**Kick-off: greenhouse pipe-rail inspection robot**

Tomato growers want every row photographed weekly, and they can't spare people for it. We need a battery-driven robot that runs on the heating pipes between the rows, photographs the crop on both sides and changes rows on the concrete headland. Plan for 50 a year. It is a middle-priced product. The growers' own workshops will service it with ordinary hand tools.

**Site**
- Pipes: 51 mm diameter at 550 mm centres. The robot leaves a row backwards.
- Headland: 2 m wide, ramps to 3%, hollows to 8 mm.
- Crop faces: 650 mm from the row's centre line. Photograph them from 550 to 1,750 mm above the headland floor.
- Air: warm and humid, with dripping condensate.
- Chargers: for 25.6 V batteries.

**Targets**
- Speed on the pipes: 0.5 m/s.
- Running time: 7 hours at an average of 190 W.
- Sensor payload at the cameras: 5 kg.
- Size: at most 900 mm wide and 1,800 mm long, and 2,000 mm high when travelling between rows.
- Mass: at most 200 kg without payload.

**People**
- Pickers share the paths. The robot must see them and stop within 500 mm from full speed, in either direction.
- If it does touch someone, it may push with no more than 200 N.
- Staff will push and pull it with up to 300 N, and will step on its ends with 800 N.
- One person must be able to move it when it is dead.

Processes and suppliers are open.

## Design

**What the greenhouse asks of it**

The mass budget is 155 kg, an estimate. With payload that is 160 kg, or 1,570 N. I check strength at the brief's limit of 205 kg, or 2,010 N.

At 205 kg on a 3% ramp, rolling drag (taken as 3%) is 60 N, the slope adds 60 N, and accelerating at 0.5 m/s² adds 103 N. The total is 223 N.

**1. Turning inside 2 m: drive in the middle**

Two driven wheels stand at mid-length and four castors carry the rest. The robot turns about its own centre, and its bumper corners sweep a circle of 1,752 mm. With the drive at one end, 550 mm from the middle, the far corner would sweep about 2,800 mm. Both ends can then be alike, which suits leaving a row backwards.

**2. Floor and pipe on one shaft**

Each shaft carries a 200 mm tyre outside the pipe and a 130 mm rail wheel over it. A lowering rail bogie would need its own actuators. The price of the simple way is that each row's pipes must start with their tops 35 mm above the headland floor.

Four flanged idlers, 1,100 mm apart lengthwise, guide the robot. They let it float 3 mm each way before their curved treads steer it back. If two diagonal idlers carry everything, each takes 1,000 N. With the pipe 5 mm off its middle, the 25 mm axle then sees 1,000 × 100 / 1,534 = 65 MPa at its pillow block. At the square shoulder of its 20 mm seat it sees 53 MPa, about doubled by the notch; C45 bears some 250 MPa in rotating bending. Whether the acetal treads bear 1,000 N on a hot pipe has to be worked out.

**3. Keeping grip over hollows**

Each drive hangs in a swinging arm, pivoted 190 mm ahead of the wheel. A rigid axle among four castors would lose contact in a hollow.
- The spring gives 3.63 N/mm × 62 mm = 225 N. Through the 320/190 lever that is 379 N at the wheel, and the drive's own weight brings it to about 500 N.
- Travel is about 11 mm each way. In an 8 mm hollow some 420 N remain.
- Pull changes a tyre's load by 80/190 = 0.42 of that pull.

Each wheel needs 223 × 0.1 / 2 = 11 N m. A 0.64 N m servo motor through a 30:1 right-angle gearbox gives about 17 N m after losses. At 73 rpm the robot does 0.5 m/s on the pipes. On its tyres that would be 0.77 m/s, too fast among people, so the controller keeps it to 0.1 m/s there.

Two 6205 bearings sit in a housing that reaches inside the rail wheel's 76 mm bore, so pipe load falls between them. Tyre load is overhung by 54.5 mm. At 1,000 N that bends the 25 mm shaft to 36 MPa. A jaw coupling keeps this load off the gearbox. A 102 mm tube boxes the arm's two 8 mm cheeks, and their seats are bored in line after welding.

**4. Seeing 1,200 mm of crop from a low machine**

Two cameras stand back to back and look 30 degrees down. Parked, they look out through panes in the mast and see the crop from about 460 to 1,370 mm. A fixed mast high enough for 1,750 mm would stand about 2,180 mm tall with its light, so the head rises 600 mm.
- Lift load: about 15 kg (147 N) plus up to 150 N of wiper drag, both estimates. A 5 mm lead ball screw needs 300 × 0.005 / (2π × 0.9) = 0.27 N m from a 1.2 N m stepper. The screw can run back, so the motor has a brake.
- Two carriages, 162.5 mm apart, guide an 80 × 80 × 3 column. A side push of 100 N bends its top by 0.08 mm.
- Pan: a 24:108 spur pair turns 0.42 N m into 1.9 N m before losses. Swinging 5 kg takes well under 0.1 N m.

**5. People on the path**

Two safety lidars at opposite corners see all round, and ultrasonic sensors watch below their plane at both ends. At 1 m/s² after a 0.2 s delay, a stop from 0.5 m/s on the pipes takes 225 mm and 0.7 s. Meanwhile a picker who walks at 1.6 m/s comes 1,120 mm nearer, so the lidars' field reaches 1,500 mm ahead. With 600 mm the robot would still be moving when they meet. On the floor and near a row's end the robot is slow, and the field is 150 mm.

The sprung bumpers push with 82 N at first touch and 171 N at full stroke. After a 0.5 mm drop, stirrups in the bumper sit on two steel arms. A step of 800 N on a corner puts 1,114 N on the near arm, or about 65 MPa.

**6. Frame, battery and push bar**

Two 40 × 40 × 2 steel tubes run lengthwise. With no help from the drives they see about 80 MPa between the idlers. The battery sits sunk through the deck to keep its mass low.

The push bar is fixed to the cabinet. A 300 N push, 536 mm above the deck, pulls about 400 N at a cabinet bolt, so 8 mm doublers back the thin floor flanges. A T-handle opens both wheel brakes by cable, without power.

**7. Cables and drips**

Seven cables rise through an energy chain of 60 mm bend radius. A slip ring feeds the turning cameras. Loops serve the arms and the door. The hood laps raised rims, a gasket seals the cabinet door, and a rubber wiper closes the mast's mouth to within 0.2 mm; a drain takes what passes it.

**Making 50 a year**
- Frame: sawn tube, drilled and welded. Tapped sleeves give the thin walls real threads.
- Covers, trays and cabinet: laser-cut and folded sheet, which needs no dedicated tools. Aluminium for deck, hood and mast saves mass; the cabinet is steel.
- Shafts, hubs, housings and idlers: turned. Bearing seats on the drive shaft are ground.
- Lift plates: milled, with dowels for position.
- Rail treads: polyurethane cast on grooved aluminium wheels, then turned true.
- Pan gears: hobbed.
- Bought: motors, gearboxes, bearings, tyres, castors, rail, ball screw, battery, sensors and all electronics but the controller board.
- Large cut edges are brushed by hand, which costs bench time.

**Assembly and service**
1. Weld and coat the frame.
2. Fit castors, bumpers, sensor plates and idlers.
3. Build each drive on the bench and hang it on its pin.
4. Lay on the deck, then the battery tray and power plate.
5. Bolt on the cabinet, push bar and console.
6. Build lift and head into the mast, and bolt it down.
7. Fit hood walls, battery, cables and cover.
8. Prove the stop circuit with the wheels raised.

Wheels come off through arches in the skirts. Sensor plates unscrew from below, once the idler axle under them is off.

**Check against the brief**
- Pipes 51 at 550 mm: met only if the pipe starts are sunk as above; the growers have yet to be asked whether theirs are or can be. The castors hang 35 mm below the pipe tops, so the robot stops short of a bend or cross pipe.
- Speed 0.5 m/s: met, but missed in the slow 1.5 m at each row's end; the buyer has yet to say whether that will do.
- Every row weekly: not shown. It needs the number and length of the rows, and a sum with the slow stretches in it.
- 7 hours at 190 W: met with a new battery. 25.6 V × 60 Ah = 1,536 Wh, and 1,330 Wh are used. Once the pack has lost 13% of its capacity, the 7 hours are missed: a larger pack, or a date to replace it, must be settled with the buyer. The pack suits the chargers.
- Crop from 550 to 1,750 mm: met, about 460 to 1,970 mm. Between parked and about 190 mm of lift the mast's rim cuts the downward view, so rounds skip those heights.
- Payload 5 kg: met for lift and pan. Eight spare 4.5 mm holes in the camera yoke hold added sensors, which would otherwise have no fixing. The room for them, under the cameras, is about 90 × 80 × 35 mm. For bulkier sensors it is missed: a roomier head has to be worked out within the 193 mm of height that are left.
- Size: met, 780 wide, 1,620 long and 1,807 mm high.
- Mass 200 kg: to be tested by weighing.
- Headland: turning is met by calculation. The robot itself turns within 1,752 mm. Its corners keep to 0.1 m/s and need 876 + 27 = 903 mm even on a ramp, so the all-round stop field has a radius of 950 mm. That fits between solid edges 2 m apart, where 1,100 mm would need 2.2 m. Standing in the middle, the robot has 1,000 - 810 = 190 mm before its bumper, enough for the 150 mm field ahead. Whether the 50 mm or so on either side of that line cover the lidars' error and a robot standing off-centre is to be tested. With the castors where they are, ramp and hollows are met by calculation; wet grip is to be tested.
- Stop within 500 mm: met by calculation, to be tested. It takes 225 mm on the pipes. Down a 3% ramp the same braking force leaves 0.7 m/s², and from 0.77 m/s the stop would take about 570 mm. At the 0.1 m/s that the controller allows on the floor it takes 20 + 7 = 27 mm. Only the controller holds that speed: if it fails on a ramp, the 570 mm miss the need, until the safe signal named below is worked out.
- Contact below 200 N: met at the bumpers by calculation, but only at 0.1 m/s or less. At 0.5 m/s the stop after a bumper trips takes 175 mm, and 24 mm of stroke remain, too few if someone steps inside the field. On the floor the controller therefore keeps the robot to 0.1 m/s, which stops it in 17 mm even down a ramp but makes trips nearly eight times as long. On the pipes it does 0.065 m/s within 1.5 m of each row's end, where pickers step round the crop; that takes 23 s. Farther in, the 1,500 mm field stops it before a walking picker reaches it. Only the controller holds these slow speeds, as the safety relay can't tell where the robot is. If the controller fails, the need is missed; a safe signal of the robot's place has to be worked out. At the sides it is missed too: they have no bumper and rely on the lidars alone, and in a turn the bumpers' ends strike sideways, where they don't yield. Skirts and bumper ends need sensing pads that yield more than those 17 mm, within the 60 mm of width left on each side. How the pads sit round the wheel arches and on the moving bumpers, how they join the stop circuit and what they add to the turning circle has to be worked out. The force on a hand under the sinking head is to be tested.
- Push of 300 N: strength met at the cabinet's bolts, as 400 N on an M8 is 11 MPa and class 8.8 yields at 640; the 1.5 mm sheet round the doublers has still to be calculated. Steadiness is missed on the floor, where a push can lift the castors at one end and rock the robot by about 2 degrees before the arms reach their stops. The castors must move out towards the ends until neither a push nor a step lifts the far pair, and the idlers must stay far enough out to hold the same loads on the pipes. Where they and the floor sensors then go, and whether the arms' travel still spans the foot of a ramp, has to be worked out.
- Step of 800 N: met for the arms, with 65 MPa against the 235 of S235. On the floor steadiness is missed, as it rocks the robot in the same way, and a foot on the bumper's front edge also loads the guide bushes; that is to be tested.
- Moving it dead: the brake release frees the wheels; the push needed to turn the gearboxes is to be tested.
- Drips and humidity: to be tested.
- Hand-tool service: met for wheels and sensors. Wheel bearings are pressed on and rail treads cast on, so exchange parts must be planned for them.
- Middle price: not costed; parts and labour must be priced for 50 a year.

**Before it may meet pickers**

The model that follows doesn't have the roomier head, the sensing pads, the safe signal for the slow speeds or the castors' new places. All of them, and the open tests, sums and questions, hold up its release.

design.py (build123d, millimetres) builds the pieces and their assembly, and ends with product, the parts list, where each made piece names the folder of its shop programs. Its other words: bodies: what moves as one, the first standing still; joins: how the copies of a body hold; joints: a tree, each at 0 in the pose drawn; stops: copies that meet at the end of a range; loops: pins that close a linkage; couples: gears, screws, belts and cables; rolls: how it runs on the floor; springs: their two ends; cables: drawn only; order: each copy with the way it comes from, and how far; show: about six seconds of the product at work; along: threaded on before the wire is fixed; bends: pressed aside as the other moves; yearly: how many are made in a year; spec: the ratings, loads, sizes and flows of such a product; drives: what moves each axis; tools: tool points with their payload. Part 1 of 6:

FILE: design.py
"""Greenhouse pipe-rail inspection robot. The door end is the front (-y); it stands on the headland floor, head parked."""

import math
from functools import cache

from build123d import *


# ---------------------------------------------------------------- sizes

# Sheet and plate; a fold has an inside radius of one thickness
THIN, SHEET, TRAY_T, PAD_T, PLATE = 1.5, 2, 3, 6, 8
SEAM = 0.2  # between flanges that meet at a corner
CLEAR = {3: 3.4, 4: 4.5, 5: 5.5, 6: 6.6, 8: 9, 10: 11}  # clearance holes
CLINCH = {4: (5.4, 7.9, 2), 5: (6.4, 8.7, 2), 6: (8.7, 11, 4)}  # clinch nuts: hole, body, height
STANDOFF = {3: 4.2, 5: 7.1}  # clinch standoffs: hole
FOAM_T, FOAM_SQUEEZE = 10, 3
GROMMET_DECK, GROMMET_WALL, GROMMET_SMALL = 40, 50, 10  # their holes
SEAT_EDGE = 0.5  # lead-in of a bored seat
EDGE_BREAK = 0.3  # cut edges that a hand meets are brushed off so far, before folding and coating
DOWEL_D, DOWEL_L, DOWEL_DEEP = 4, 16, 11  # ISO 2338, and its blind hole
DOWEL_SLOT = (6, DOWEL_D + 0.02, 9)  # length, width, depth; along the line of a pair, it takes up the scatter of their distance

# Chassis
WIDTH, LENGTH, CORNER = 780, 1500, 45
DECK, BAND, SKIRT, SKIRT_Y = 300, 115, 185, 700
DECK_GROMMETS = [(-70, -610), (70, -610), (38, -55), (-38, -55)]
ARCH_R = 105  # in the skirts, so that the wheels come off
MAST_DRAIN = (60, 530)

# Frame
TUBE, TUBE_WALL, TUBE_R = 40, 2, 4
SLEEVE_D, SLEEVE_DEEP = 14, 22  # tapped sleeves, welded through the tubes
LONG_X, LONG_L = 190, 1440
FRAME_TOP = DECK - SHEET
FRAME_Z, FRAME_UNDER = FRAME_TOP - TUBE / 2, FRAME_TOP - TUBE
CROSS_L, OUTRIGGER_L = 2 * LONG_X - TUBE, 172
PIVOT_Y, SPRING_Y, END_Y = 190, 130, 700  # cross tubes over the arms' pivots and springs, and at the ends
CROSS_YS = (-END_Y, -440, -PIVOT_Y, SPRING_Y, END_Y)
OUTRIGGER_YS = (-PIVOT_Y, -560)
TRAY_Z, TRAY_X, TRAY_Y, TRAY_LIP = 128, 205, 305, 25  # underside, half width, inner end and its lip
TRAY_WINDOW = (320, 72, -500, 196)  # length, height, y, z
TRIM_L, TRIM_Y = 200, -540  # on the windows' sills, where the cables pass
SENSOR_PLATE = [(186, -692), (186, -622), (106, -622), (106, -452)]  # its right half; it unscrews from under the tray
SENSOR_OPENING = [(163, -677), (163, -627), (87, -627), (87, -468)]
SENSOR_SCREWS = [(174, -655), (97, -600), (97, -480)]

# Swivel castor
CASTOR_D = 100  # wheel diameter
CASTOR_W = 32  # tread width
CASTOR_H = 128  # total height, floor to plate top
CASTOR_PL = 100  # plate length
CASTOR_PW = 85  # plate width
CASTOR_PT = 3  # plate thickness
CASTOR_HX = 80  # bolt holes apart, along the plate's length
CASTOR_HY = 60  # bolt holes apart, along its width
CASTOR_HOLE = 9  # bolt hole
CASTOR_OFF = 38  # axle behind the swivel axis
CASTOR_HUB = 44  # hub length, between the fork's legs
CASTOR_AXLE = 10  # axle bolt
CASTOR_T = 2.5  # fork sheet thickness
CASTOR_RACE = 64  # diameter of the swivel bearing
CASTOR_RH = 10  # height of the swivel bearing

# Pillow block UCP205
BLOCK_H = 36.5  # shaft height
BLOCK_L = 140  # length of the foot
BLOCK_A = 38  # width of the foot
BLOCK_E = 105  # bolt spacing
BLOCK_HOLE = 13  # bolt slot width
BLOCK_SLOT = 18  # bolt slot length
BLOCK_G = 15  # foot thickness at the bolts
BLOCK_TOP = 71  # height in all
BLOCK_BODY = 27  # width of the housing round the bearing
BLOCK_BORE = 25  # shaft diameter
BLOCK_SEAT = 52  # ball seat of the insert
BLOCK_B = 34.1  # inner ring's length
BLOCK_SHORT = 14.3  # inner ring from the middle to its short end
BLOCK_BO = 17  # insert's outer ring width
BLOCK_RIM = 33.7  # inner ring's outside
BLOCK_GRUB = 6  # two grub screws, 120 degrees apart
BLOCK_KEY = 3  # hexagon key for them
BLOCK_END = 5  # grub screws from the long end

# Running gear for 51 mm pipes at 550 mm centres
GAUGE, PIPE_D = 550, 51
TOP_SPEED = 500  # mm/s on the pipes
TYRE_D, TYRE_W, TRACK, RIM_D, TYRE_BAND = 200, 50, 680, 160, 166
AXLE_Z = TYRE_D / 2
RAIL_WHEEL_D, RAIL_WHEEL_W, WHEEL_BORE, WHEEL_PCD, WHEEL_WEB = 130, 75, 76, 104, 6
RAIL_TOP = AXLE_Z - RAIL_WHEEL_D / 2
RAIL_CORE, CORE_EDGE = 120, 1  # under the polyurethane tread
CORE_GROOVE, CORE_GROOVE_ZS = (117.6, 4.5), (8, 26, 44.5, 62.5)  # diameter and width; they key the tread
BLOCK_X = 180
IDLER_Y, IDLER_Z = 550, TRAY_Z - BLOCK_H
IDLER_D, IDLER_FLANGE, IDLER_RIM, IDLER_W = 2 * (IDLER_Z - RAIL_TOP), 148, 8, 72
IDLER_COVE, IDLER_PLAY = PIPE_D / 2 + 2.5, 3  # the cove wraps the pipe, and begins so far inside its crown
COVE_W = round(math.sqrt(IDLER_COVE**2 - (IDLER_COVE - (IDLER_FLANGE - IDLER_D) / 2) ** 2), 2)
IDLER_X = GAUGE / 2 - IDLER_PLAY - COVE_W - IDLER_RIM  # the wheel's inner face
END_WASHER = (10.5, 40, 6)
IDLER_SHAFT, IDLER_SEAT = BLOCK_BORE, 20
CASTOR_X, CASTOR_Y = 130, 365

# Right drive; the left one is its mirror image, of the same pieces
PIVOT_Z, PIVOT_D, PIVOT_BUSH, PIVOT_TUBE_D = 80, 20, 23, 32
LUG_HOLE, BUSH_PLAY = PIVOT_D + 0.2, 0.15  # room for the welding jig's error; pressing takes 0.07 off the bush's play
KEEPER, KEEPER_Z, KEEPER_SCREWS = (44, 20), 6, [(-13, 17), (13, 17)]  # about the pin
LUG_XS, LUG_W, LUG_R, LUG_GRIP = (100, 218), 76, 24, 28
PIVOT_TUBE_X = LUG_XS[0] + PLATE + 2
PIVOT_TUBE_L = LUG_XS[1] - 2 - PIVOT_TUBE_X
PIN_GRIP = LUG_XS[1] - LUG_XS[0] + PLATE
MOTOR_CHEEK_X, WHEEL_CHEEK_X, CHEEK_R, CHEEK_EYE = 120, 190, 56, 27
BRIDGE_L, BRIDGE_W, BRIDGE_Z, BRIDGE_HOLE = WHEEL_CHEEK_X - MOTOR_CHEEK_X - PLATE, 56, PIVOT_Z - 7, 20
SPRING_X = WHEEL_CHEEK_X - BRIDGE_L / 2
TIE_D, TIE_WALL, TIE_KEY_ZS = 102, 3, (13, 48)  # the tube round the coupling, and the holes over its clamp screws
SEAT_D, SEAT_T, SEAT_SPIGOT, SPRING_PILOT, BOSS_FLANGE = 44, 4, 5, 29, 12
DRIVE_SPRING = {"wire": 4, "outer": 40, "active_coils": 15, "free_length": 223}  # 500 N on the wheel
SPRING_Z = BRIDGE_Z + PLATE + SEAT_T
SPRING_L = FRAME_UNDER - BOSS_FLANGE - SPRING_Z
ARM_TRAVEL = 20  # each way, at the spring
ARM_DROOP, ARM_BUMP = -3.3, 3.4  # degrees
BOSS_END = SPRING_Z + SEAT_SPIGOT + ARM_TRAVEL
SHOULDER_D, SHOULDER_L, BUMPER_SCREW_L = 12, 60, 70  # ISO 7379
SERVO, SERVO_PILOT, SERVO_PCD, SERVO_SHAFT = 60, 50, 70, 14  # 60 mm servo flange
GEARBOX_L, GEARBOX_NECK, GEARBOX_SHAFT, GEAR_RATIO, MOTOR_L = 82, 65, 16, 30, 135
MOTOR_X = MOTOR_CHEEK_X - GEARBOX_L
COUPLING_X, COUPLING_L = 131, 55
B6205, B6805 = (25, 52, 15), (25, 37, 7)
HOUSING_D, HOUSING_L, HOUSING_PILOT, HOUSING_LIP = 68, 109, 62, 3
HOUSING_FLANGE, HOUSING_FLANGE_T, HOUSING_PCD = 100, 12, 84
DRIVER_HOLE = 14
BEARING_XS = (WHEEL_CHEEK_X + HOUSING_LIP, 278)
RIM_X = (TRACK - TYRE_W) / 2
HUB_PILOT, HUB_FLANGE, HUB_FLANGE_T, HUB_END = 10, 128, 18, 25
HUB_X = RIM_X - HUB_PILOT
SHAFT_X, SHAFT_END, SHAFT_STUB, SHAFT_COLLAR = 162, RIM_X + HUB_END - 1, 20, 31
SPACER_X = BEARING_XS[1] + B6205[2]
COUPLING_KEY, HUB_KEY = (6, 6, 20, 3.5, 175), (8, 7, 28, 4, 321)  # DIN 6885: width, height, length, depth in the shaft, x

# Bumpers; the front one stands 16 ahead of the rocker on the push bar
BUMPER_W, BUMPER_H, BUMPER_Z, BUMPER_Y, BUMPER_R, BUMPER_RETURN, BUMPER_DEEP = 746, 64, 116, 810, 50, 110, 66
GUIDE_X, GUIDE_Z, BUMPER_STROKE = 150, 153, 30
BUSH_D, BUSH_FLANGE, BUSH_T, BUSH_SCREWS = 20, 48, 6, 38
BUSH_L, BUMPER_BOSS_D = BUMPER_SCREW_L - BUMPER_STROKE, 22
BUMPER_SPRING = {"wire": 2.5, "outer": 28, "active_coils": 14, "free_length": 130}
BUMPER_SPRING_L = BUMPER_Y - SHEET - END_Y - BUSH_T
BUMPER_BOSS_L = BUMPER_SPRING_L - BUMPER_STROKE
REST_L, REST_H, REST_Y, REST_Z = 124, 30, -711, 150  # two steel arms take a step on the bumper
STIRRUP_W, STIRRUP_DEEP, REST_PLAY = 64, 46, (5, 0.5)  # in the bumper; play round the arm, across and in height
SWITCH_Y = SHEET - BUMPER_Y + BUMPER_BOSS_L + BUMPER_SCREW_L + 4  # its face lies under the head of the shoulder screw

# Inductive switches, about their sensing face
SWITCH_W, SWITCH_NOSE, SWITCH_TAIL, SWITCH_HOLES, SWITCH_GRIP = 18, 5, 30, (15, 25), 5
SWITCH_H = {"bumper": 14.5, "limit": 11.5, "home": 9}

# Sensors on the chassis
LIDAR_X, LIDAR_Y, LIDAR, LIDAR_BASE, LIDAR_SCREWS = 279, -700, 60, 32, 46
ROOF_W, ROOF_D, ROOF_H, ROOF_LIP, ROOF_FRONT, ROOF_LEG, ROOF_FOOT = 114, 100, 78, 14, 42, 46, 30
ROOF_LEG_X = (ROOF_LEG - ROOF_W) / 2 + 2 * TRAY_T
ROOF_SCREWS = [(ROOF_LEG_X + x, ROOF_D - ROOF_FRONT + 18) for x in (-13, 13)]
SONAR_X, SONAR_Y, SONAR_D = 106, -650, 18
LOOKOUT, LOOKOUT_X, LOOKOUT_Y, LOOKOUT_SCREWS, LOOKOUT_DROP = (36, 14, 40), 144, -672, 24, 30  # obstacle sensors, which look out under the bumper
LOOKOUT_LEADS = [(-130, -638), (130, -638)]
GUIDE_Y, GUIDE_TILT, GUIDE_W, GUIDE_L, GUIDE_FOOT, GUIDE_AT, RING_X = -590, 30, 160, 85, 36, 55, 52
GUIDE_SCREWS, EYE_SCREWS = [(x, 22) for x in (-50, 50)], 28
M12_SOCKET, M12_WAY, M8_WAY = (12, 10), 18, 12  # a camera's socket, and holes that pass the plugs
JUNCTION_Y, READER_SCREWS, READER_DROP = -490, 80, 40

# Battery and power plate
BATTERY, BATTERY_Y, BATTERY_PAD, BATTERY_POST = (300, 196, 230), 270, 3, (100, -62, 14)
WELL_W, WELL_L, WELL_Z, WELL_FLANGE, WELL_BOLTS = 326, 210, 180, 208, 80
STRAP_W, STRAP_PAD_X = 40, 126
BATTERY_Z = WELL_Z + SHEET + BATTERY_PAD
STRAP_Z = BATTERY_Z + BATTERY[2] + FOAM_T - FOAM_SQUEEZE
POWER_W, POWER_L, POWER_Y, POWER_POSTS, POWER_STANDOFF = 330, 272, -236, (300, 244), 8
POWER_Z = FRAME_TOP + POWER_STANDOFF + PAD_T

# Hood
HOOD_W, HOOD_L, HOOD_H, HOOD_CHAMFER = 500, 840, 330, 45
HOOD_GAP = 3  # between the cover and each tower
HOOD_RIM, HOOD_FOOT, HOOD_BOLT_Y = 20, 40, 390
HOOD_TAPE, HOOD_SEAL = (12, 3), 2  # foam tape under the cover's ends, and what it is squeezed to
HOOD_SCREW_Y, HOOD_SCREW_ZS = HOOD_L / 2 - SHEET - HOOD_RIM / 2, (50, 240)
VENT_Z, VENT_D, GRILLE, FAN_SCREWS, FAN_T = 145, 76, 105, 71.5, 25
PASS_XS, PASS_Z, MAST_PASS_X = (-90, 0, 90), 56, 81  # cable ways into cabinet and mast
ISOLATOR_X, ISOLATOR_Z, RELEASE_Z, OPERATOR_HOLE = 185, 220, 110, 22.3

# Cabinet; heights are above the deck
CAB_W, CAB_D, CAB_H = 440, 280, 576
CAB_FRONT = -HOOD_L / 2 - CAB_D
CAB_FOOT, CAB_RIM, CAB_BOLT_YS = 45, 22, (40, 240)
DOUBLER_W, DOUBLER_L, DOUBLER_X = 40, 224, 196  # welded on its foot flanges
CONSOLE_SCREWS = [(x, y) for x in (-206, 206) for y in (25, 250)] + [(x, 12) for x in (-70, 70)]
CONSOLE_FOAM, CONSOLE_GAP, CONSOLE_SPACER = 3, 2, 8
CONSOLE_Z, CONSOLE_LIP, CONSOLE_ROW = DECK + CAB_H + CONSOLE_GAP + THIN, 10, 50
OPERATOR_XS, GAUGE_CUT = {"start": -153, "joystick": -78, "selector": 76, "stop": 152}, (46, 24)
DOOR_W, DOOR_H, DOOR_Z, DOOR_DEEP, DOOR_GAP = 392, 447, 261.5, 18, 3.5
REBATE, REBATE_LAND, GASKET_W = 24, 29, 14
HINGE_X, HINGE_Y, HINGE_D, DOOR_OPEN = -DOOR_W / 2 + 11, 10, 4, 105
STAY_AT, STAY_L, STAY_W, STAY_POST = 120, 235, 14, 5  # the stay lies in the gap under the door
STAY_WAVE = 0.5  # the wave washer, drawn flat, that brakes the stay's pin in the door's slot
PANEL, PANEL_CUT, PANEL_SCREWS, PANEL_Z = (200, 138), (178, 116), (188, 126), 378
LATCH_X, LATCH_Z, LATCH, LATCH_CUT, LATCH_SCREWS = 152, 262, (29, 86), (20, 50), 66
SIGN_W, SIGN_H, SIGN_Z = 340, 200, 116
BAR_D, BAR_Y, BAR_Z, BAR_X, BAR_CHEEK, BAR_SOCKET, BAR_SCREWS = 45, 65, 536, 196, 12, 6, 62  # 42.5 behind the bar, for a gloved hand
BAR_FOOT, BAR_LOBE = (10, 74), 53
ROCKER_D, ROCKER_W, ROCKER_LEAD = 58, 36, 21
SOCKET_Y, SOCKET_Z, SOCKET_D = 100, 470, 16
PENDANT, PENDANT_X = (70, 130, 38), 150  # it stands on the hood, its magnets on the cabinet's back
DISPLAY_W, DISPLAY_H, DISPLAY_TILT, DISPLAY_TOE, DISPLAY_TOP = 320, 153, 47, 10, 20
DISPLAY_SLOPE = (DISPLAY_H - DISPLAY_TOE) / math.sin(math.radians(DISPLAY_TILT))
DISPLAY_DEEP = DISPLAY_TOP + DISPLAY_SLOPE * math.cos(math.radians(DISPLAY_TILT))
DISPLAY_BACK = CAB_D - 2
SCREEN, SCREEN_CUT, SCREEN_SCREWS = (302, 184), (276, 166), (290, 150)
BACKPLATE_W, BACKPLATE_H, BACKPLATE_Z, BACKPLATE_POSTS, BACKPLATE_STANDOFF = 360, 370, 285, (320, 310), 16
BACKPLATE_Y = -HOOD_L / 2 - BACKPLATE_STANDOFF - PAD_T
BACKPLATE_WINDOWS = [(280, 60, 0, -18), (280, 50, 0, -128), (86, 70, 95, 85)]  # lighten it: width, height, x, y
DIN_Y, DIN_L, DIN_SCREWS = -75, 340, (-130, 0, 130)  # on the backplate
BOARD, BOARD_T, BOARD_AT, BOARD_SCREWS, BOARD_LIFT = (120, 90), 1.6, (95, 85), (110, 80), 10
BOARD_PLUGS = {"power": (-36, -37), "drives": (-18, -37), "front": (2, -37), "rear": (22, -37), "safety": (40, -37),
               "computer": (-38, 37), "panel": (-20, 37), "console": (0, 37), "rocker": (20, 37), "pendant": (38, 37), "left fan": (52, 9), "right fan": (52, -9)}

# Mast
MAST_W, MAST_D, MAST_TOP, MAST_Y = 228, 220, 1446, HOOD_L / 2
MAST_Z = DECK + PLATE
MAST_SIDE, MAST_LAP, MAST_SEAM_ZS = 180, 22, (340, 610, 880, 1150, 1433)
MAST_SEAM_Y = MAST_Y + MAST_SIDE - MAST_LAP / 2
FOOT_W, MAST_BOLT_X, MAST_BOLT_YS = 300, 135, (440, 600)
SPINE_SCREW_X, SPINE_SCREW_ZS = 38, (530, 1110, 1300, 1420)
PLUG_X, PLUG_Z, PLUG_D, REAR_STOP_Z = 70, 1372, 16, 760
PANE_CUT, PANE_Z, PANE_LAP, PANE_T = (92, 136), 1348, 8, 3  # the parked cameras look out through the sides
COLLAR_GAP, WIPER_LAP, WIPER_T, EDGE, EDGE_LEAD, GLAND_D = 1.5, 0.3, 1, (10, 16), (94, MAST_Y + 23), 12  # round the sleeve, under the cap
CAP_TOP, CAP_H, CAP_CHAMFER, CAP_GAP = 1550, 110, 78, 2.5
CAP_W, CAP_D = MAST_W + 2 * (SHEET + CAP_GAP), MAST_D + 2 * (SHEET + CAP_GAP)
CAP_Y = MAST_Y - SHEET - CAP_GAP
LIGHT_Y, LIGHT_D, LIGHT_BASE, LIGHT_TIER, LIGHT_PCD = 555, 55, 107, 50, 40
ANTENNA_X, ANTENNA_L = 95, 178
PROBE_Y, PROBE_STUD, PROBE_STEM, PROBE_H = 618, 12, 36, 100  # in the open air behind the stack light

# Lift
STROKE, LEAD = 600, 5
SPINE_W, SPINE_T, SPINE_TOP, SPINE_Y = 100, 15, 1436, MAST_Y + SHEET
SPINE_FACE = SPINE_Y + SPINE_T
RAIL_Z, RAIL_PITCH, RAIL_H, CARRIAGE_L, CARRIAGE_HOLES = 560, 60, 30, 77.5, (32, 36)  # profile rail 20
SADDLE_L, SADDLE_T = 240, 15
RAIL_L = STROKE + SADDLE_L
RAIL_HOLE_ZS = [RAIL_Z + RAIL_PITCH * (k + 0.5) for k in range(RAIL_L // RAIL_PITCH)]
CARRIAGE_ZS = (RAIL_Z + CARRIAGE_L / 2, RAIL_Z + SADDLE_L - CARRIAGE_L / 2)
STOP, STOP_SCREWS = (44, 20, 22), 24
STOP_ZS = (RAIL_Z - STOP[1] / 2, RAIL_Z + RAIL_L + STOP[1] / 2)
LIMIT_X, LIMIT_LEAD, LIMIT_GAP, FLAG_X = 34, 5, 2, 26  # each switch sees the nut plate's nose this far before the stop
LIMIT_ZS = (RAIL_Z - SADDLE_T + LIMIT_LEAD, RAIL_Z + STROKE - LIMIT_LEAD)
COLUMN, COLUMN_WALL, COLUMN_TOP = 80, 3, 1284
SADDLE_Y = SPINE_FACE + RAIL_H
LIFT_Y = SADDLE_Y + SADDLE_T + COLUMN / 2
COLUMN_SCREW_X, COLUMN_SCREW_ZS = 26, (600, 760)
RAIL_DOWEL_X, RAIL_DOWEL_PROUD, DOWEL_X = -12, 4, 8  # the rail lies against three dowels; one in a hole locates each plate, and one in a slot clocks it
NUT_D, NUT_PCD, NUT_PLATE_SCREW_X = 28, 38, 28  # ball nut 16 x 5
SCREW_Z, SCREW_L = 525, 680
LEDGE_W, LEDGE_T, LEDGE_NOSE, LEDGE_SCREW_X = 64, 12, 32, 20
BEARING_PLATE_Z, MOTOR_PLATE_Z, KEY_HOLE = 502, 444, 14
FK_PILOT, FK_LONG, FK_FLANGE, FK_PCD, FK_SINK = 36, 17, 10, 44, 4  # bearing unit FK12
NEMA23, NEMA17 = (56.4, 47.14, 38.1), (42.3, 31, 22)  # side, screws, pilot
STEADY_D, STEADY_T = COLUMN - 2 * COLUMN_WALL - 1, 8
SLEEVE_Z = 830  # the head's window fills the mast's mouth for the first 155 of the stroke, the sleeve for the rest
CHAIN_W, CHAIN_H, CHAIN_R, CHAIN_WALL, CHAIN_X, CHAIN_Z = 48, 20, 60, 2.5, -76, 445  # energy chain; the middle of its bend when parked
CHAIN_YS = (SPINE_Y + CHAIN_H / 2, SPINE_Y + CHAIN_H / 2 + 2 * CHAIN_R)  # fixed and moving leg
CHAIN_TOPS, CHAIN_TONGUE, CHAIN_SCREWS, CHAIN_PITCH = (760, 790), (5, 22), 28, 6
CHAIN_BRACKET, RISER_Y, RISER_ZS = (120, 30), 496, (500, 700)

# Head, about the lift's axis
HEAD_W, HEAD_L, HEAD_Y, HEAD_R = 204, 162, 23, 2 * SHEET  # the sleeve's outline; the pan's axis stands in its middle
WINDOW_INSET, WINDOW_PLAY, WINDOW_ZS, WINDOW_SCREW_Z = 0.5, 0.3, (-5, 202), 192  # the window lies just inside it, clear of the wiper
WINDOW_W, WINDOW_L = HEAD_W - 2 * WINDOW_INSET, HEAD_L - 2 * WINDOW_INSET
SHELF_W, SHELF_L = (side - 2 * (SHEET + WINDOW_PLAY) for side in (WINDOW_W, WINDOW_L))
SHELF_Z = COLUMN_TOP + 2 * PAD_T
TOP_NOTCH, TOP_CORNER = 176, 26  # of the sleeve's top
HEAD_H, HEAD_WALL, HEAD_LIP, HEAD_NOTCH = CAP_TOP - SHEET - SHELF_Z, 104, 28, (44, 40)  # the tray's two walls carry the cap, and are notched for the antennas
POST_D, POST_X, POST_TAP, SHELF_ACCESS = 8, 92, 13, 11
SHELF_SCREWS, POSTS, CAP_SCREWS = ([(x, y) for x in (-across, across) for y in ys] for across, ys in ((81, (-37, 30)), (POST_X, (-48, 94)), (82, (-4, 70))))
SHELF_PASS = (-70, 76, 28)
HEAD_TRAY_Z, HEAD_UNITS = 174, {"Router": (6, 71), "Head module": (0, -38)}
SLIP_D, SLIP_H, SLIP_FLANGE, SLIP_PCD, SLIP_ROTOR, SLIP_DROP, TETHER_DROP = 22, 40, 44, 35, 12, 20, 14  # capsule slip ring
TETHER, TETHER_PLAY, TETHER_FLOAT = 8, 0.3, 2  # its square driving arm; the play in the yoke's fork, across and in length and height
HOME_R, HOME_TURN, HOME_HOLE = 43, 120, 12
PAN_BODY, PAN_FLANGE, PAN_PCD, PAN_DOWN, PAN_UP, PAN_FLANGE_T = 46, 66, 56, 26, 9, 4
PAN_BEARING_ZS = (-24, -2)
PAN_COLLAR, PAN_SEAT, PAN_FLAT = 28, 22, 1
MODULE, WHEEL_TEETH, PINION_TEETH, BACKLASH = 1, 108, 24, 0.08
PAN_CENTRES, PINION_SWING = MODULE * (WHEEL_TEETH + PINION_TEETH) / 2, -40  # the motor hangs behind the column's corner
GEAR_Z, GEAR_T, GEAR_HUB, GEAR_HUB_L = 10, 12, 40, 12  # the yoke on the wheel passes 4 over the motor's shaft
PINION_Z, PINION_HUB, PINION_HUB_L, PINION_T = 0.5, 18, 8, 9
YOKE_W, YOKE_H, YOKE_SHOULDER, YOKE_HORN, YOKE_TOE, YOKE_SCREWS = 112, 146, 118, 12, 22, (28, 64)
EYE_L, EYE_TILT, EYE_PITCH, CAMERA_PLUG = 90, 30, 12, 20  # cameras and lamps look down, at the ripe trusses
CAMERA, CAMERA_AT, LAMP, LAMP_AT = (30, 30), (36, 72), (22, 16), (46, 102)  # height and depth; x and z on the yoke
YOKE_Z = SHELF_Z + GEAR_Z + GEAR_T
PAN_RANGE = 180

# Bought electrical units. Length, width, height, and their sockets along and across
UNITS = {
    "Servo driver": (140, 36, 100, 7, 1), "Stepper driver": (110, 32, 76, 7, 1), "Contactor": (56, 50, 70, 3, 1), "Precharge resistor": (50, 16, 16, 2, 1),
    "Bus bar": (110, 40, 30, 6, 1), "Main fuse": (70, 36, 35, 2, 1), "Branch fuse": (64, 44, 34, 3, 2), "Fan socket": (56, 20, 15, 4, 1), "Computer": (166, 110, 55, 4, 1),
    "Junction box": (120, 32, 25, 6, 2), "Router": (84, 56, 28, 4, 1), "Head module": (116, 30, 25, 6, 1),
    "Fuse block": (70, 64, 60, 3, 2), "Converter": (90, 32, 100, 3, 1), "Safety relay": (100, 45, 110, 7, 2), "Network switch": (104, 44, 90, 5, 2),
    "Safety module": (100, 45, 110, 3, 2), "Edge evaluator": (100, 22.5, 110, 2, 1),
}
EAR, SOCKET_H = 6, 8
POWER_UNITS = {"Servo driver": [(-135, 6, 90), (-85, 6, 90)], "Stepper driver": [(-35, 6, 90), (15, 6, 90)],  # x, y, turn on the plate
               "Contactor": [(66, -90, 90), (66, 0, 90)], "Precharge resistor": [(103, 0, 90)], "Bus bar": [(135, -46, 90)], "Main fuse": [(130, 69, 90)],
               "Branch fuse": [(66, 86, 90)], "Fan socket": [(-70, 112, 0)]}
COMPUTER_AT = (-78, 85)
DIN_XS = {"Edge evaluator": [-152], "Fuse block": [-105], "Converter": [-45, 0], "Safety relay": [45], "Safety module": [91], "Network switch": [142]}

# ---------------------------------------------------------------- drawing aids

LOW = (Align.CENTER, Align.CENTER, Align.MIN)
HIGH = (Align.CENTER, Align.CENTER, Align.MAX)
UP, DOWN, RIGHT, LEFT, FRONT, BACK = Rot(0, 0, 0), Rot(180, 0, 0), Rot(0, 90, 0), Rot(0, -90, 0), Rot(90, 0, 0), Rot(-90, 0, 0)  # where z points
X, Y, Z = Vector(1, 0, 0), Vector(0, 1, 0), Vector(0, 0, 1)
ENDS = [Rot(0, 0, 0), Rot(0, 0, 180)]  # front and right, rear and left


def both(v):
    return (-v, v)


def grid(a, b):
    return [(x, y) for x in both(a / 2) for y in both(b / 2)]


def circle(pcd, count=4, start=45):
    return [(pcd / 2 * math.cos(math.radians(start + 360 * k / count)), pcd / 2 * math.sin(math.radians(start + 360 * k / count))) for k in range(count)]


def holes(d, points, on=UP, depth=None):
    """Holes square to the plane 'on': blind from it, or through a wall that lies at it."""
    with Locations(*[on * Pos(*p) for p in points]):
        Cylinder(d / 2, depth or 40, align=HIGH if depth else Align.CENTER, mode=Mode.SUBTRACT)


def window(w, h, r, at, depth=20):
    extrude(at * rounded(w, h, r), amount=depth / 2, both=True, mode=Mode.SUBTRACT)


def rounded(w, h, r):
    with BuildSketch() as shape:
        RectangleRounded(w, h, r)
    return shape.sketch


def oblong(long, wide):
    with BuildSketch() as shape:
        SlotOverall(long, wide)
    return shape.sketch


def outline(points, r=0):
    with BuildSketch() as shape:
        with BuildLine():
            Polyline(*points, close=True)
        make_face()
        if r:
            fillet(shape.vertices(), r)
    return shape.sketch


def turned(*points):
    """Revolves a half section, given as (diameter, z), about z."""
    revolve(Plane.XZ * outline([(d / 2, z) for d, z in points]), Axis.Z)


def bored_seat(d, z0, z1, at=(0, 0)):
    """A bore with a lead-in at each end."""
    r, c = d / 2, SEAT_EDGE
    section = Plane.XZ * outline([(0, z0), (r + c, z0), (r, z0 + c), (r, z1 - c), (r + c, z1), (0, z1)])
    revolve(Pos(*at) * section, Axis((*at, 0), Z), mode=Mode.SUBTRACT)


def symmetric(half):
    return half + [(-x, y) for x, y in half[::-1]]


def strip(points, t, r=None):
    """The section of a folded sheet: one face follows the points, the metal lies to their left."""
    r, near = r or t, [Vector(*p) for p in points]
    left = [Z.cross((b - a).normalized()) for a, b in zip(near, near[1:])]
    far = [p + (u + v) * (t / (1 + u.dot(v))) for p, u, v in zip(near, left[:1] + left, left + left[-1:])]
    with BuildSketch() as section:
        with BuildLine():
            Polyline(*near, *far[::-1], close=True)
        make_face()
        for a, b, u, v in zip(near[1:], far[1:], left, left[1:]):
            outer, inner = (a, b) if u.cross(v).Z > 0 else (b, a)
            fillet(section.vertices().sort_by_distance(outer)[0], r + t)
            fillet(section.vertices().sort_by_distance(inner)[0], r)
    return section.sketch


def fold(points, t, middle, length, u, v, r=None):
    """Adds folded sheet: its section lies along u and v from 'middle', and runs 'length' across."""
    extrude(Plane(middle, u, u.cross(v)) * strip(points, t, r), amount=length / 2, both=True)


def lip(middle, length, out, up, height, t):
    """Adds a flange; 'middle' is the middle of its outside corner."""
    fold([(-2 * t - 1, 0), (0, 0), (0, height)], t, middle, length, out, up)


def slab(x0, x1, y0, y1, z0, z1, mode=Mode.ADD):
    with Locations(((x0 + x1) / 2, (y0 + y1) / 2, (z0 + z1) / 2)):
        Box(abs(x1 - x0), abs(y1 - y0), abs(z1 - z0), mode=mode)


def pan(w, h, deep, t):
    """Adds a tray with four flanges, which meet at the corners but for a seam."""
    Box(w - 4 * t, h - 4 * t, t, align=LOW)
    for s in (-1, 1):
        lip((s * w / 2, 0, 0), h - 4 * t, X * s, Z, deep, t)
        lip((0, s * h / 2, 0), w - 4 * t, Y * s, Z, deep, t)
        slab(s * w / 2, s * (w / 2 - t), *both(h / 2 - t - SEAM), 2 * t + 1, deep)
        slab(*both(w / 2 - t - SEAM), s * h / 2, s * (h / 2 - t), 2 * t + 1, deep)


def break_edges(part, t, size, where=None):
    """Chamfers both edges of a sheet's outline and windows, or those whose middle 'where' picks; round holes stay square."""
    def on_cut(edge):
        sides = [face.normal_at(edge @ 0.5) for face in part.faces() if edge in face.edges()]
        return sides[0].get_angle(sides[-1]) > 60 and not edge.is_closed and abs(edge.length - t) > 0.01

    if size:
        chamfer([edge for edge in part.edges() if (not where or where(edge @ 0.5)) and on_cut(edge)], size)


def spur(teeth):
    """Involute teeth of 20 degrees, one on +x."""
    pitch = MODULE * teeth / 2
    base, tip, root = pitch * math.cos(math.radians(20)), pitch + MODULE, pitch - 1.25 * MODULE

    def involute(r):
        angle = math.acos(min(base / r, 1))
        return math.tan(angle) - angle

    def point(r, k, side):
        angle = 2 * math.pi * k / teeth + side * ((math.pi * MODULE / 2 - BACKLASH) / (2 * pitch) + involute(pitch) - involute(r))
        return (r * math.cos(angle), r * math.sin(angle))

    with BuildSketch() as gear:
        edges = []
        for k in range(teeth):
            edges += [Edge.make_three_point_arc(*(point(r, k, -1) for r in (root, pitch, tip))), Edge.make_line(point(tip, k, -1), point(tip, k, 1)),
                      Edge.make_three_point_arc(*(point(r, k, 1) for r in (tip, pitch, root))), Edge.make_line(point(root, k, 1), point(root, k + 1, -1))]
        add(Face(Wire(edges)))
    return gear.sketch


def ears(length):
    return [(x, 0) for x in both(length / 2 + EAR)]


def placed(place, points):
    return [tuple((place * Pos(*p)).position)[:2] for p in points]


def unit_holes(name, x, y, turn=0):
    return placed(Pos(x, y) * Rot(0, 0, turn), ears(UNITS[name][0]))


def switch_holes(*places):
    return [p for place in places for p in placed(place, [(0, y) for y in SWITCH_HOLES])]


# ---------------------------------------------------------------- frame


def frame_tube(length, drilled=()):
    with BuildPart() as tube:
        with BuildSketch(Plane.YZ):
            RectangleRounded(TUBE, TUBE, TUBE_R)
            RectangleRounded(TUBE - 2 * TUBE_WALL, TUBE - 2 * TUBE_WALL, TUBE_R - TUBE_WALL, mode=Mode.SUBTRACT)
        extrude(amount=length / 2, both=True)
        for x, d in drilled:
            holes(d, [(x, 0, TUBE / 2)], depth=TUBE)
    return tube.part


CAB_BOLTS = [CAB_FRONT + y for y in CAB_BOLT_YS]
WELL_BOLT_YS = [BATTERY_Y + k * WELL_BOLTS for k in (-1, 0, 1)]
SLEEVE_YS = {6: [*both(HOOD_BOLT_Y), *WELL_BOLT_YS], 8: CAB_BOLTS}
LONG_HOLES = [(y, SLEEVE_D + 0.2) for y in SLEEVE_YS[8] + SLEEVE_YS[6]]
MAST_TUBE_HOLES = [(x, SLEEVE_D + 0.2) for x in both(MAST_BOLT_X)]
CROSS_HOLES = [(0, CLEAR[6])]  # vents the shut tube


@cache
def make_long_tube():
    return frame_tube(LONG_L, LONG_HOLES)


@cache
def make_cross_tube():
    return frame_tube(CROSS_L, CROSS_HOLES)


@cache
def make_mast_tube():
    return frame_tube(CROSS_L, MAST_TUBE_HOLES)


@cache
def make_outrigger():
    return frame_tube(OUTRIGGER_L)


CASTOR_HOLES = [(x + u, -CASTOR_Y + v) for x in both(CASTOR_X) for v, u in grid(CASTOR_HX, CASTOR_HY)]
BLOCK_HOLES = [(x, -IDLER_Y + v) for x in both(BLOCK_X) for v in both(BLOCK_E / 2)]
BUSH_HOLES = [(x + u, GUIDE_Z - TRAY_Z) for x in both(GUIDE_X) for u in both(BUSH_SCREWS / 2)]
SWITCH_POINTS = switch_holes(*[Pos(x, SWITCH_Y) for x in both(GUIDE_X)])
LOOKOUT_HOLES = [(x + u, LOOKOUT_Y) for x in both(LOOKOUT_X) for u in both(LOOKOUT_SCREWS / 2)]
JUNCTION_HOLES = unit_holes("Junction box", 0, JUNCTION_Y)
READER_HOLES = [(0, -CASTOR_Y + v) for v in both(READER_SCREWS / 2)]
GUIDE_HOLES = [(x, GUIDE_Y + y) for x, y in GUIDE_SCREWS]


@cache
def make_end_tray(edge=EDGE_BREAK):
    """Hangs under the frame; carries castors, idler axle, bumper guides and the floor sensors."""
    high = FRAME_UNDER - TRAY_Z
    with BuildPart() as tray:
        fold([(-TRAY_X, high), (-TRAY_X, 0), (TRAY_X, 0), (TRAY_X, high)], TRAY_T, (0, -(END_Y + TRAY_Y) / 2, 0), END_Y - TRAY_Y - 4 * TRAY_T, X, Z)
        lip((0, -END_Y, 0), 2 * TRAY_X - 4 * TRAY_T, -Y, Z, high, TRAY_T)
        lip((0, -TRAY_Y, 0), 2 * TRAY_X - 4 * TRAY_T, Y, Z, TRAY_LIP, TRAY_T)
        length, height, y, z = TRAY_WINDOW
        window(height, length, 20, Pos(0, y, z - TRAY_Z) * RIGHT, 2 * TRAY_X + 2)
        window(200, height, 20, Pos(0, -END_Y, z - TRAY_Z) * FRONT)
        extrude(outline(symmetric(SENSOR_OPENING), 5), amount=TRAY_T, mode=Mode.SUBTRACT)
        holes(CLEAR[8], CASTOR_HOLES)
        holes(CLEAR[10], BLOCK_HOLES)
        holes(GROMMET_SMALL + 2, [(0, -CASTOR_Y)])  # lead of the tag reader
        holes(BUSH_D + 0.3, [(x, GUIDE_Z - TRAY_Z) for x in both(GUIDE_X)], Pos(0, -END_Y) * FRONT)
        holes(CLINCH[4][0], BUSH_HOLES, Pos(0, -END_Y) * FRONT)
        holes(CLINCH[5][0], READER_HOLES + symmetric(SENSOR_SCREWS))
        break_edges(tray, TRAY_T, edge, lambda p: abs(p.X) < TRAY_X - 3 * TRAY_T or 3 * TRAY_T - END_Y < p.Y < -TRAY_Y - 3 * TRAY_T)  # all but the four corners
    return tray.part


@cache
def make_sensor_plate(edge=EDGE_BREAK):
    """Carries bumper switches, floor and obstacle sensors and junction box, and comes down with them."""
    with BuildPart() as plate:
        extrude(outline(symmetric(SENSOR_PLATE), 5), amount=TRAY_T, dir=-Z)
        window(GUIDE_W + 4, 78, 8, Pos(0, GUIDE_Y - 49))  # the guide camera looks through
        holes(SONAR_D + 0.5, [(x, SONAR_Y) for x in both(SONAR_X)])
        holes(CLEAR[5], symmetric(SENSOR_SCREWS))
        holes(CLINCH[4][0], JUNCTION_HOLES)
        holes(CLINCH[5][0], GUIDE_HOLES)
        holes(GROMMET_SMALL + 2, LOOKOUT_LEADS)
        holes(3, SWITCH_POINTS + LOOKOUT_HOLES)
        break_edges(plate, TRAY_T, edge)
    return plate.part


@cache
def make_pivot_lug():
    seat = FRAME_UNDER - PIVOT_Z
    with BuildPart() as lug:
        with BuildSketch():
            Circle(LUG_R)
            Polygon((-LUG_R, 0), (LUG_R, 0), (LUG_W / 2, seat), (LUG_W / 2, seat + LUG_GRIP), (-LUG_W / 2, seat + LUG_GRIP), (-LUG_W / 2, seat), align=None)
            with Locations((0, seat + TUBE / 2)):
                Rectangle(TUBE + 0.6, TUBE, mode=Mode.SUBTRACT)  # straddles the tube
            Circle(LUG_HOLE / 2, mode=Mode.SUBTRACT)
        extrude(amount=PLATE)
        holes(5, KEEPER_SCREWS)
    return lug.part


@cache
def make_pin_keeper():
    """Lies in the pivot pin's slot: the pin neither turns nor wanders."""
    with BuildPart() as keeper:
        extrude(Pos(0, KEEPER_Z + KEEPER[1] / 2) * rounded(*KEEPER, 2), amount=TRAY_T)
        holes(CLEAR[5], KEEPER_SCREWS)
    return keeper.part


BOSS_L, M10_DEEP, AXLE_TAP = FRAME_UNDER - BOSS_END, 20, 22


@cache
def make_spring_boss():
    with BuildPart() as boss:
        turned((0, 0), (SEAT_D, 0), (SEAT_D, BOSS_FLANGE), (SPRING_PILOT, BOSS_FLANGE), (SPRING_PILOT, BOSS_L - 1), (SPRING_PILOT - 2, BOSS_L), (0, BOSS_L))
        tapped_end(10, BOSS_L, M10_DEEP)
    return boss.part


PITCH = {3: 0.5, 4: 0.7, 5: 0.8, 6: 1, 8: 1.25, 10: 1.5}


def tapped_end(m, z, deep, on=UP):
    """A blind thread down from z, and the drilled room under it."""
    holes(m, [(0, 0, z)], on, deep)
    holes(m - PITCH[m], [(0, 0, z)], on, deep + 3 * PITCH[m])


def frame_sleeve(m):
    with BuildPart() as sleeve:
        turned((0, 0), (SLEEVE_D - 1, 0), (SLEEVE_D, 0.5), (SLEEVE_D, TUBE - 0.5), (SLEEVE_D - 1, TUBE), (0, TUBE))
        tapped_end(m, TUBE, SLEEVE_DEEP)
    return sleeve.part


@cache
def make_small_sleeve():
    return frame_sleeve(6)


@cache
def make_large_sleeve():
    return frame_sleeve(8)


# ---------------------------------------------------------------- drives and idlers


def cheek_outline():
    """About the wheel's axis: an eye for the pivot tube, and a tail that takes the spring bridge."""
    rise, tail = PIVOT_Z - AXLE_Z, SPRING_Y + BRIDGE_W / 2
    with BuildSketch() as cheek:
        Circle(CHEEK_R)
        with Locations((-PIVOT_Y, rise)):
            Circle(CHEEK_EYE)
        Polygon((-PIVOT_Y, rise - 20), (tail, rise - 18), (tail, rise + 10), (30, 30), (-30, 30), (-PIVOT_Y, rise + 20), align=None)
        with Locations((-PIVOT_Y, rise)):
            Circle(PIVOT_TUBE_D / 2 + 0.15, mode=Mode.SUBTRACT)
    return cheek.sketch


@cache
def make_motor_cheek(edge=EDGE_BREAK):
    with BuildPart() as cheek:
        extrude(cheek_outline(), amount=PLATE)
        break_edges(cheek, PLATE, edge)
        bored_seat(SERVO_PILOT, 0, PLATE)
        holes(CLEAR[5], circle(SERVO_PCD))
    return cheek.part


@cache
def make_wheel_cheek(seat=HOUSING_PILOT, edge=EDGE_BREAK):
    with BuildPart() as cheek:
        extrude(cheek_outline(), amount=PLATE)
        break_edges(cheek, PLATE, edge)
        bored_seat(seat, 0, PLATE)
        holes(DRIVER_HOLE, circle(SERVO_PCD - 2))  # a driver reaches the gearbox's screws
        holes(8, circle(HOUSING_PCD, start=0))
    return cheek.part


def ring(outer, bore, length, edge=0.5):
    with BuildPart() as part:
        Cylinder(outer / 2, length, align=LOW)
        Hole(bore / 2)
        if edge:
            chamfer(part.edges().filter_by(GeomType.CIRCLE), edge)
    return part.part


@cache
def make_pivot_tube():
    return ring(PIVOT_TUBE_D, PIVOT_BUSH, PIVOT_TUBE_L)


@cache
def make_coupling_tube():
    """Welded between the cheeks, it keeps gearbox and bearing housing in line. Its two holes face down: they drain it, and a key reaches the coupling."""
    with BuildPart() as tube:
        add(ring(TIE_D, TIE_D - 2 * TIE_WALL, BRIDGE_L, 0))
        holes(DRIVER_HOLE, [(0, z) for z in TIE_KEY_ZS], Pos(TIE_D / 2) * Plane.YZ.location)
    return tube.part


@cache
def make_spring_bridge():
    with BuildPart() as bridge:
        Box(BRIDGE_L, BRIDGE_W, PLATE, align=LOW)
        holes(BRIDGE_HOLE + 0.3, [(0, 0)])
    return bridge.part


SEAT_BORE, SEAT_PILOT = 16, 6


@cache
def make_spring_seat():
    with BuildPart() as seat:
        turned((SEAT_BORE, -SEAT_PILOT), (BRIDGE_HOLE - 1, -SEAT_PILOT), (BRIDGE_HOLE, 0.5 - SEAT_PILOT), (BRIDGE_HOLE, 0), (SEAT_D, 0), (SEAT_D, SEAT_T), (SPRING_PILOT + 2, SEAT_T),
               (SPRING_PILOT + 2, SEAT_T + SEAT_SPIGOT - 0.5), (SPRING_PILOT + 1, SEAT_T + SEAT_SPIGOT), (SEAT_BORE, SEAT_T + SEAT_SPIGOT))
    return seat.part


@cache
def make_drive_spring():
    return ring(DRIVE_SPRING["outer"], DRIVE_SPRING["outer"] - 2 * DRIVE_SPRING["wire"], SPRING_L, 0)


PIN_D, PIN_TAIL, PIN_NOSE, PIN_SLOT = PIVOT_D - 0.05, 6, 12, 3.2
PIN_L = PIN_TAIL + PIN_GRIP + PIN_NOSE


@cache
def make_pivot_pin():
    """Only its slot places it, so the lugs may stand a few millimetres wider."""
    with BuildPart() as pin:
        turned((0, 0), (PIN_D - 2, 0), (PIN_D, 1), (PIN_D, PIN_L - 1), (PIN_D - 2, PIN_L), (0, PIN_L))
        slab(*both(PIN_D), KEEPER_Z, PIN_D, PIN_L - PIN_NOSE, PIN_L - PIN_NOSE + PIN_SLOT, Mode.SUBTRACT)
    return pin.part


HOUSING_THROAT, HOUSING_GROOVE = 44, (55, 2.15)  # groove for DIN 472


@cache
def make_bearing_housing():
    """The outer rings stand still under their load, so they slide in (H7), between lip and circlip."""
    seat, (groove, wide), clip, back = B6205[1] + 0.01, HOUSING_GROOVE, SPACER_X - WHEEL_CHEEK_X, PLATE + HOUSING_FLANGE_T
    with BuildPart() as housing:
        turned((HOUSING_THROAT, 0), (HOUSING_PILOT - 1.05, 0), (HOUSING_PILOT - 0.05, 0.5), (HOUSING_PILOT - 0.05, PLATE), (HOUSING_FLANGE, PLATE), (HOUSING_FLANGE, back), (HOUSING_D, back),
               (HOUSING_D, HOUSING_L - 1), (HOUSING_D - 2, HOUSING_L), (seat + 2, HOUSING_L), (seat, HOUSING_L - 1), (seat, clip + wide), (groove, clip + wide), (groove, clip), (seat, clip),
               (seat, HOUSING_LIP), (HOUSING_THROAT, HOUSING_LIP))
        holes(CLEAR[8], circle(HOUSING_PCD, start=0))
    return housing.part


SHAFT_SEAT = B6205[0] + 0.01  # k5
SHAFT_FIT = B6205[0] - 0.02  # under spacer and hub

@cache
def make_drive_shaft():
    """z is the distance from the robot's middle."""
    first, second = BEARING_XS
    with BuildPart() as shaft:
        turned((0, SHAFT_X), (SHAFT_STUB - 2, SHAFT_X), (SHAFT_STUB, SHAFT_X + 1), (SHAFT_STUB, first - 2), (SHAFT_SEAT - 2, first - 2), (SHAFT_SEAT, first - 1), (SHAFT_SEAT, first + B6205[2]),
               (SHAFT_COLLAR, first + B6205[2]), (SHAFT_COLLAR, second), (SHAFT_SEAT, second), (SHAFT_SEAT, SPACER_X), (SHAFT_FIT, SPACER_X), (SHAFT_FIT, SHAFT_END - 1), (SHAFT_FIT - 2, SHAFT_END), (0, SHAFT_END))
        for d, (wide, _, long, deep, z) in ((SHAFT_STUB, COUPLING_KEY), (B6205[0], HUB_KEY)):
            with BuildSketch(Plane((d / 2 - deep, 0, z), Z, X)):
                SlotOverall(long, wide)
            extrude(amount=deep, mode=Mode.SUBTRACT)
        tapped_end(10, SHAFT_END, AXLE_TAP)
    return shaft.part


SPACER_D = 32


@cache
def make_wheel_spacer():
    return ring(SPACER_D, B6205[0] + 0.1, HUB_X - SPACER_X, 0.3)


HUB_KEYWAY = 15.8  # DIN 6885, from the axis


@cache
def make_wheel_hub():
    """The rail wheel is bolted to the inner face of its flange, the floor wheel to the outer."""
    pilot, bore = WHEEL_BORE - 0.1, B6205[0]
    with BuildPart() as hub:
        turned((bore, -HUB_PILOT), (pilot - 2, -HUB_PILOT), (pilot, 1 - HUB_PILOT), (pilot, 0), (HUB_FLANGE, 0), (HUB_FLANGE, HUB_FLANGE_T),
               (pilot, HUB_FLANGE_T), (pilot, HUB_END - 1), (pilot - 2, HUB_END), (bore, HUB_END))
        slab(0, HUB_KEYWAY, *both(HUB_KEY[0] / 2), -HUB_PILOT, HUB_END, Mode.SUBTRACT)
        holes(8, circle(WHEEL_PCD, 8))
    return hub.part


CORE_HOLE, CORE_PCD = 16, 98  # lighten it
CORE_HOLES = circle(CORE_PCD, start=15) + circle(CORE_PCD, start=75)
TREAD_W = RAIL_WHEEL_W - 2 * CORE_EDGE


def core_grooves(mode):
    d, wide = CORE_GROOVE
    with Locations(*[(0, 0, z) for z in CORE_GROOVE_ZS]):
        add(washer(d, RAIL_CORE, wide), mode=mode)


@cache
def make_rail_wheel():
    with BuildPart() as wheel:
        add(ring(RAIL_CORE, WHEEL_BORE, RAIL_WHEEL_W, CORE_EDGE))
        core_grooves(Mode.SUBTRACT)
        holes(CLEAR[8], circle(WHEEL_PCD), Pos(0, 0, RAIL_WHEEL_W), RAIL_WHEEL_W)
        holes(CORE_HOLE, CORE_HOLES, Pos(0, 0, RAIL_WHEEL_W), RAIL_WHEEL_W)
    return wheel.part


@cache
def make_rail_tread():
    """92 Shore A, cast on the blasted and primed rail wheel and into its grooves, then turned true: it grips a wet pipe."""
    with BuildPart() as tread:
        add(Pos(0, 0, CORE_EDGE) * washer(RAIL_CORE, RAIL_WHEEL_D, TREAD_W))
        core_grooves(Mode.ADD)
    return tread.part


IDLER_END = IDLER_X + IDLER_W - 0.2  # the end washer squeezes the wheel so much, then seats on the axle


@cache
def make_idler_axle():
    seat = IDLER_SEAT - 0.05
    half = [(IDLER_SHAFT, IDLER_X - 0.5), (IDLER_SHAFT - 1, IDLER_X), (seat, IDLER_X), (seat, IDLER_END - 1), (seat - 2, IDLER_END), (0, IDLER_END)]
    with BuildPart() as axle:
        turned(*[(d, -z) for d, z in half[::-1]], *half)
        for end in (UP, DOWN):
            tapped_end(10, IDLER_END, AXLE_TAP, end)
    return axle.part


@cache
def make_idler_wheel():
    """The tread curves up into the flange, which runs inside the pipe."""
    tread, flange, bore = IDLER_D / 2, IDLER_FLANGE / 2, IDLER_SEAT / 2
    with BuildPart() as wheel:
        with BuildSketch(Plane.XZ):
            with BuildLine():
                Polyline((tread, IDLER_RIM + COVE_W), (tread, IDLER_W - 2), (tread - 2, IDLER_W), (bore, IDLER_W), (bore, 0), (flange - 1, 0), (flange, 1), (flange, IDLER_RIM))
                RadiusArc((flange, IDLER_RIM), (tread, IDLER_RIM + COVE_W), IDLER_COVE)
            make_face()
        revolve(axis=Axis.Z)
    return wheel.part


# ---------------------------------------------------------------- bumpers and deck


@cache
def make_bumper_face(edge=EDGE_BREAK):
    x = BUMPER_W / 2
    with BuildPart() as face:
        fold([(-x, BUMPER_RETURN), (-x, 0), (x, 0), (x, BUMPER_RETURN)], SHEET, (0, 0, BUMPER_H / 2), BUMPER_H, X, Y, BUMPER_R - SHEET)
        break_edges(face, SHEET, edge)
    return face.part


@cache
def make_bumper_plate(edge=EDGE_BREAK):
    x, notch = BUMPER_W / 2 - SHEET, TRAY_X + 80
    with BuildPart() as plate:
        with BuildSketch() as shape:
            Polygon((-x, SHEET), (x, SHEET), (x, BUMPER_RETURN), (notch + 30, BUMPER_RETURN), (notch, BUMPER_DEEP), (-notch, BUMPER_DEEP), (-notch - 30, BUMPER_RETURN), (-x, BUMPER_RETURN), align=None)
            fillet(shape.vertices().group_by(Axis.Y)[0], BUMPER_R - SHEET)
        extrude(amount=THIN)
        break_edges(plate, THIN, edge)
    return plate.part


@cache
def make_bumper_boss():
    with BuildPart() as boss:
        turned((0, 0), (BUMPER_BOSS_D, 0), (BUMPER_BOSS_D, BUMPER_BOSS_L - 1), (BUMPER_BOSS_D - 2, BUMPER_BOSS_L), (0, BUMPER_BOSS_L))
        tapped_end(10, BUMPER_BOSS_L, M10_DEEP)
    return boss.part


@cache
def make_bumper_rest():
    """Welded on the tray's side, it reaches into the bumper."""
    with BuildPart() as rest:
        extrude(rounded(REST_L, REST_H, 3), amount=PLATE)
    return rest.part


@cache
def make_bumper_stirrup():
    """Slides clear of the rest, and sits down on it under a foot: the bushes only guide."""
    x, high = STIRRUP_W / 2, BUMPER_H - 2 * THIN
    with BuildPart() as stirrup:
        fold([(x, 0), (x, STIRRUP_DEEP), (-x, STIRRUP_DEEP), (-x, 0)], TRAY_T, (0, 0, BUMPER_H / 2), high, X, Y)
        window(PLATE + 2 * REST_PLAY[0], REST_H + 2 * REST_PLAY[1], 1.5, Pos(0, STIRRUP_DEEP, REST_Z - BUMPER_Z) * FRONT)
    return stirrup.part


BUSH_BORE, BUSH_SLOT = SHOULDER_D + 0.2, SHOULDER_D + 3.2  # the slot lets the bumper swing when one corner is hit


@cache
def make_bumper_bush():
    with BuildPart() as bush:
        turned((0, 0), (BUSH_FLANGE, 0), (BUSH_FLANGE, BUSH_T), (BUSH_D, BUSH_T), (BUSH_D, BUSH_L - 0.5), (BUSH_D - 1, BUSH_L), (0, BUSH_L))
        extrude(oblong(BUSH_SLOT, BUSH_BORE), amount=BUSH_L, mode=Mode.SUBTRACT)
        holes(CLEAR[4], circle(BUSH_SCREWS, 2, 0))
    return bush.part


@cache
def make_bumper_spring():
    return ring(BUMPER_SPRING["outer"], BUMPER_SPRING["outer"] - 2 * BUMPER_SPRING["wire"], BUMPER_SPRING_L, 0)


GUIDE_FACE = Rot(-GUIDE_TILT, 0, 0) * Pos(0, -GUIDE_AT)  # the underside of its slope
EYE_XS = (-RING_X, 0, RING_X)
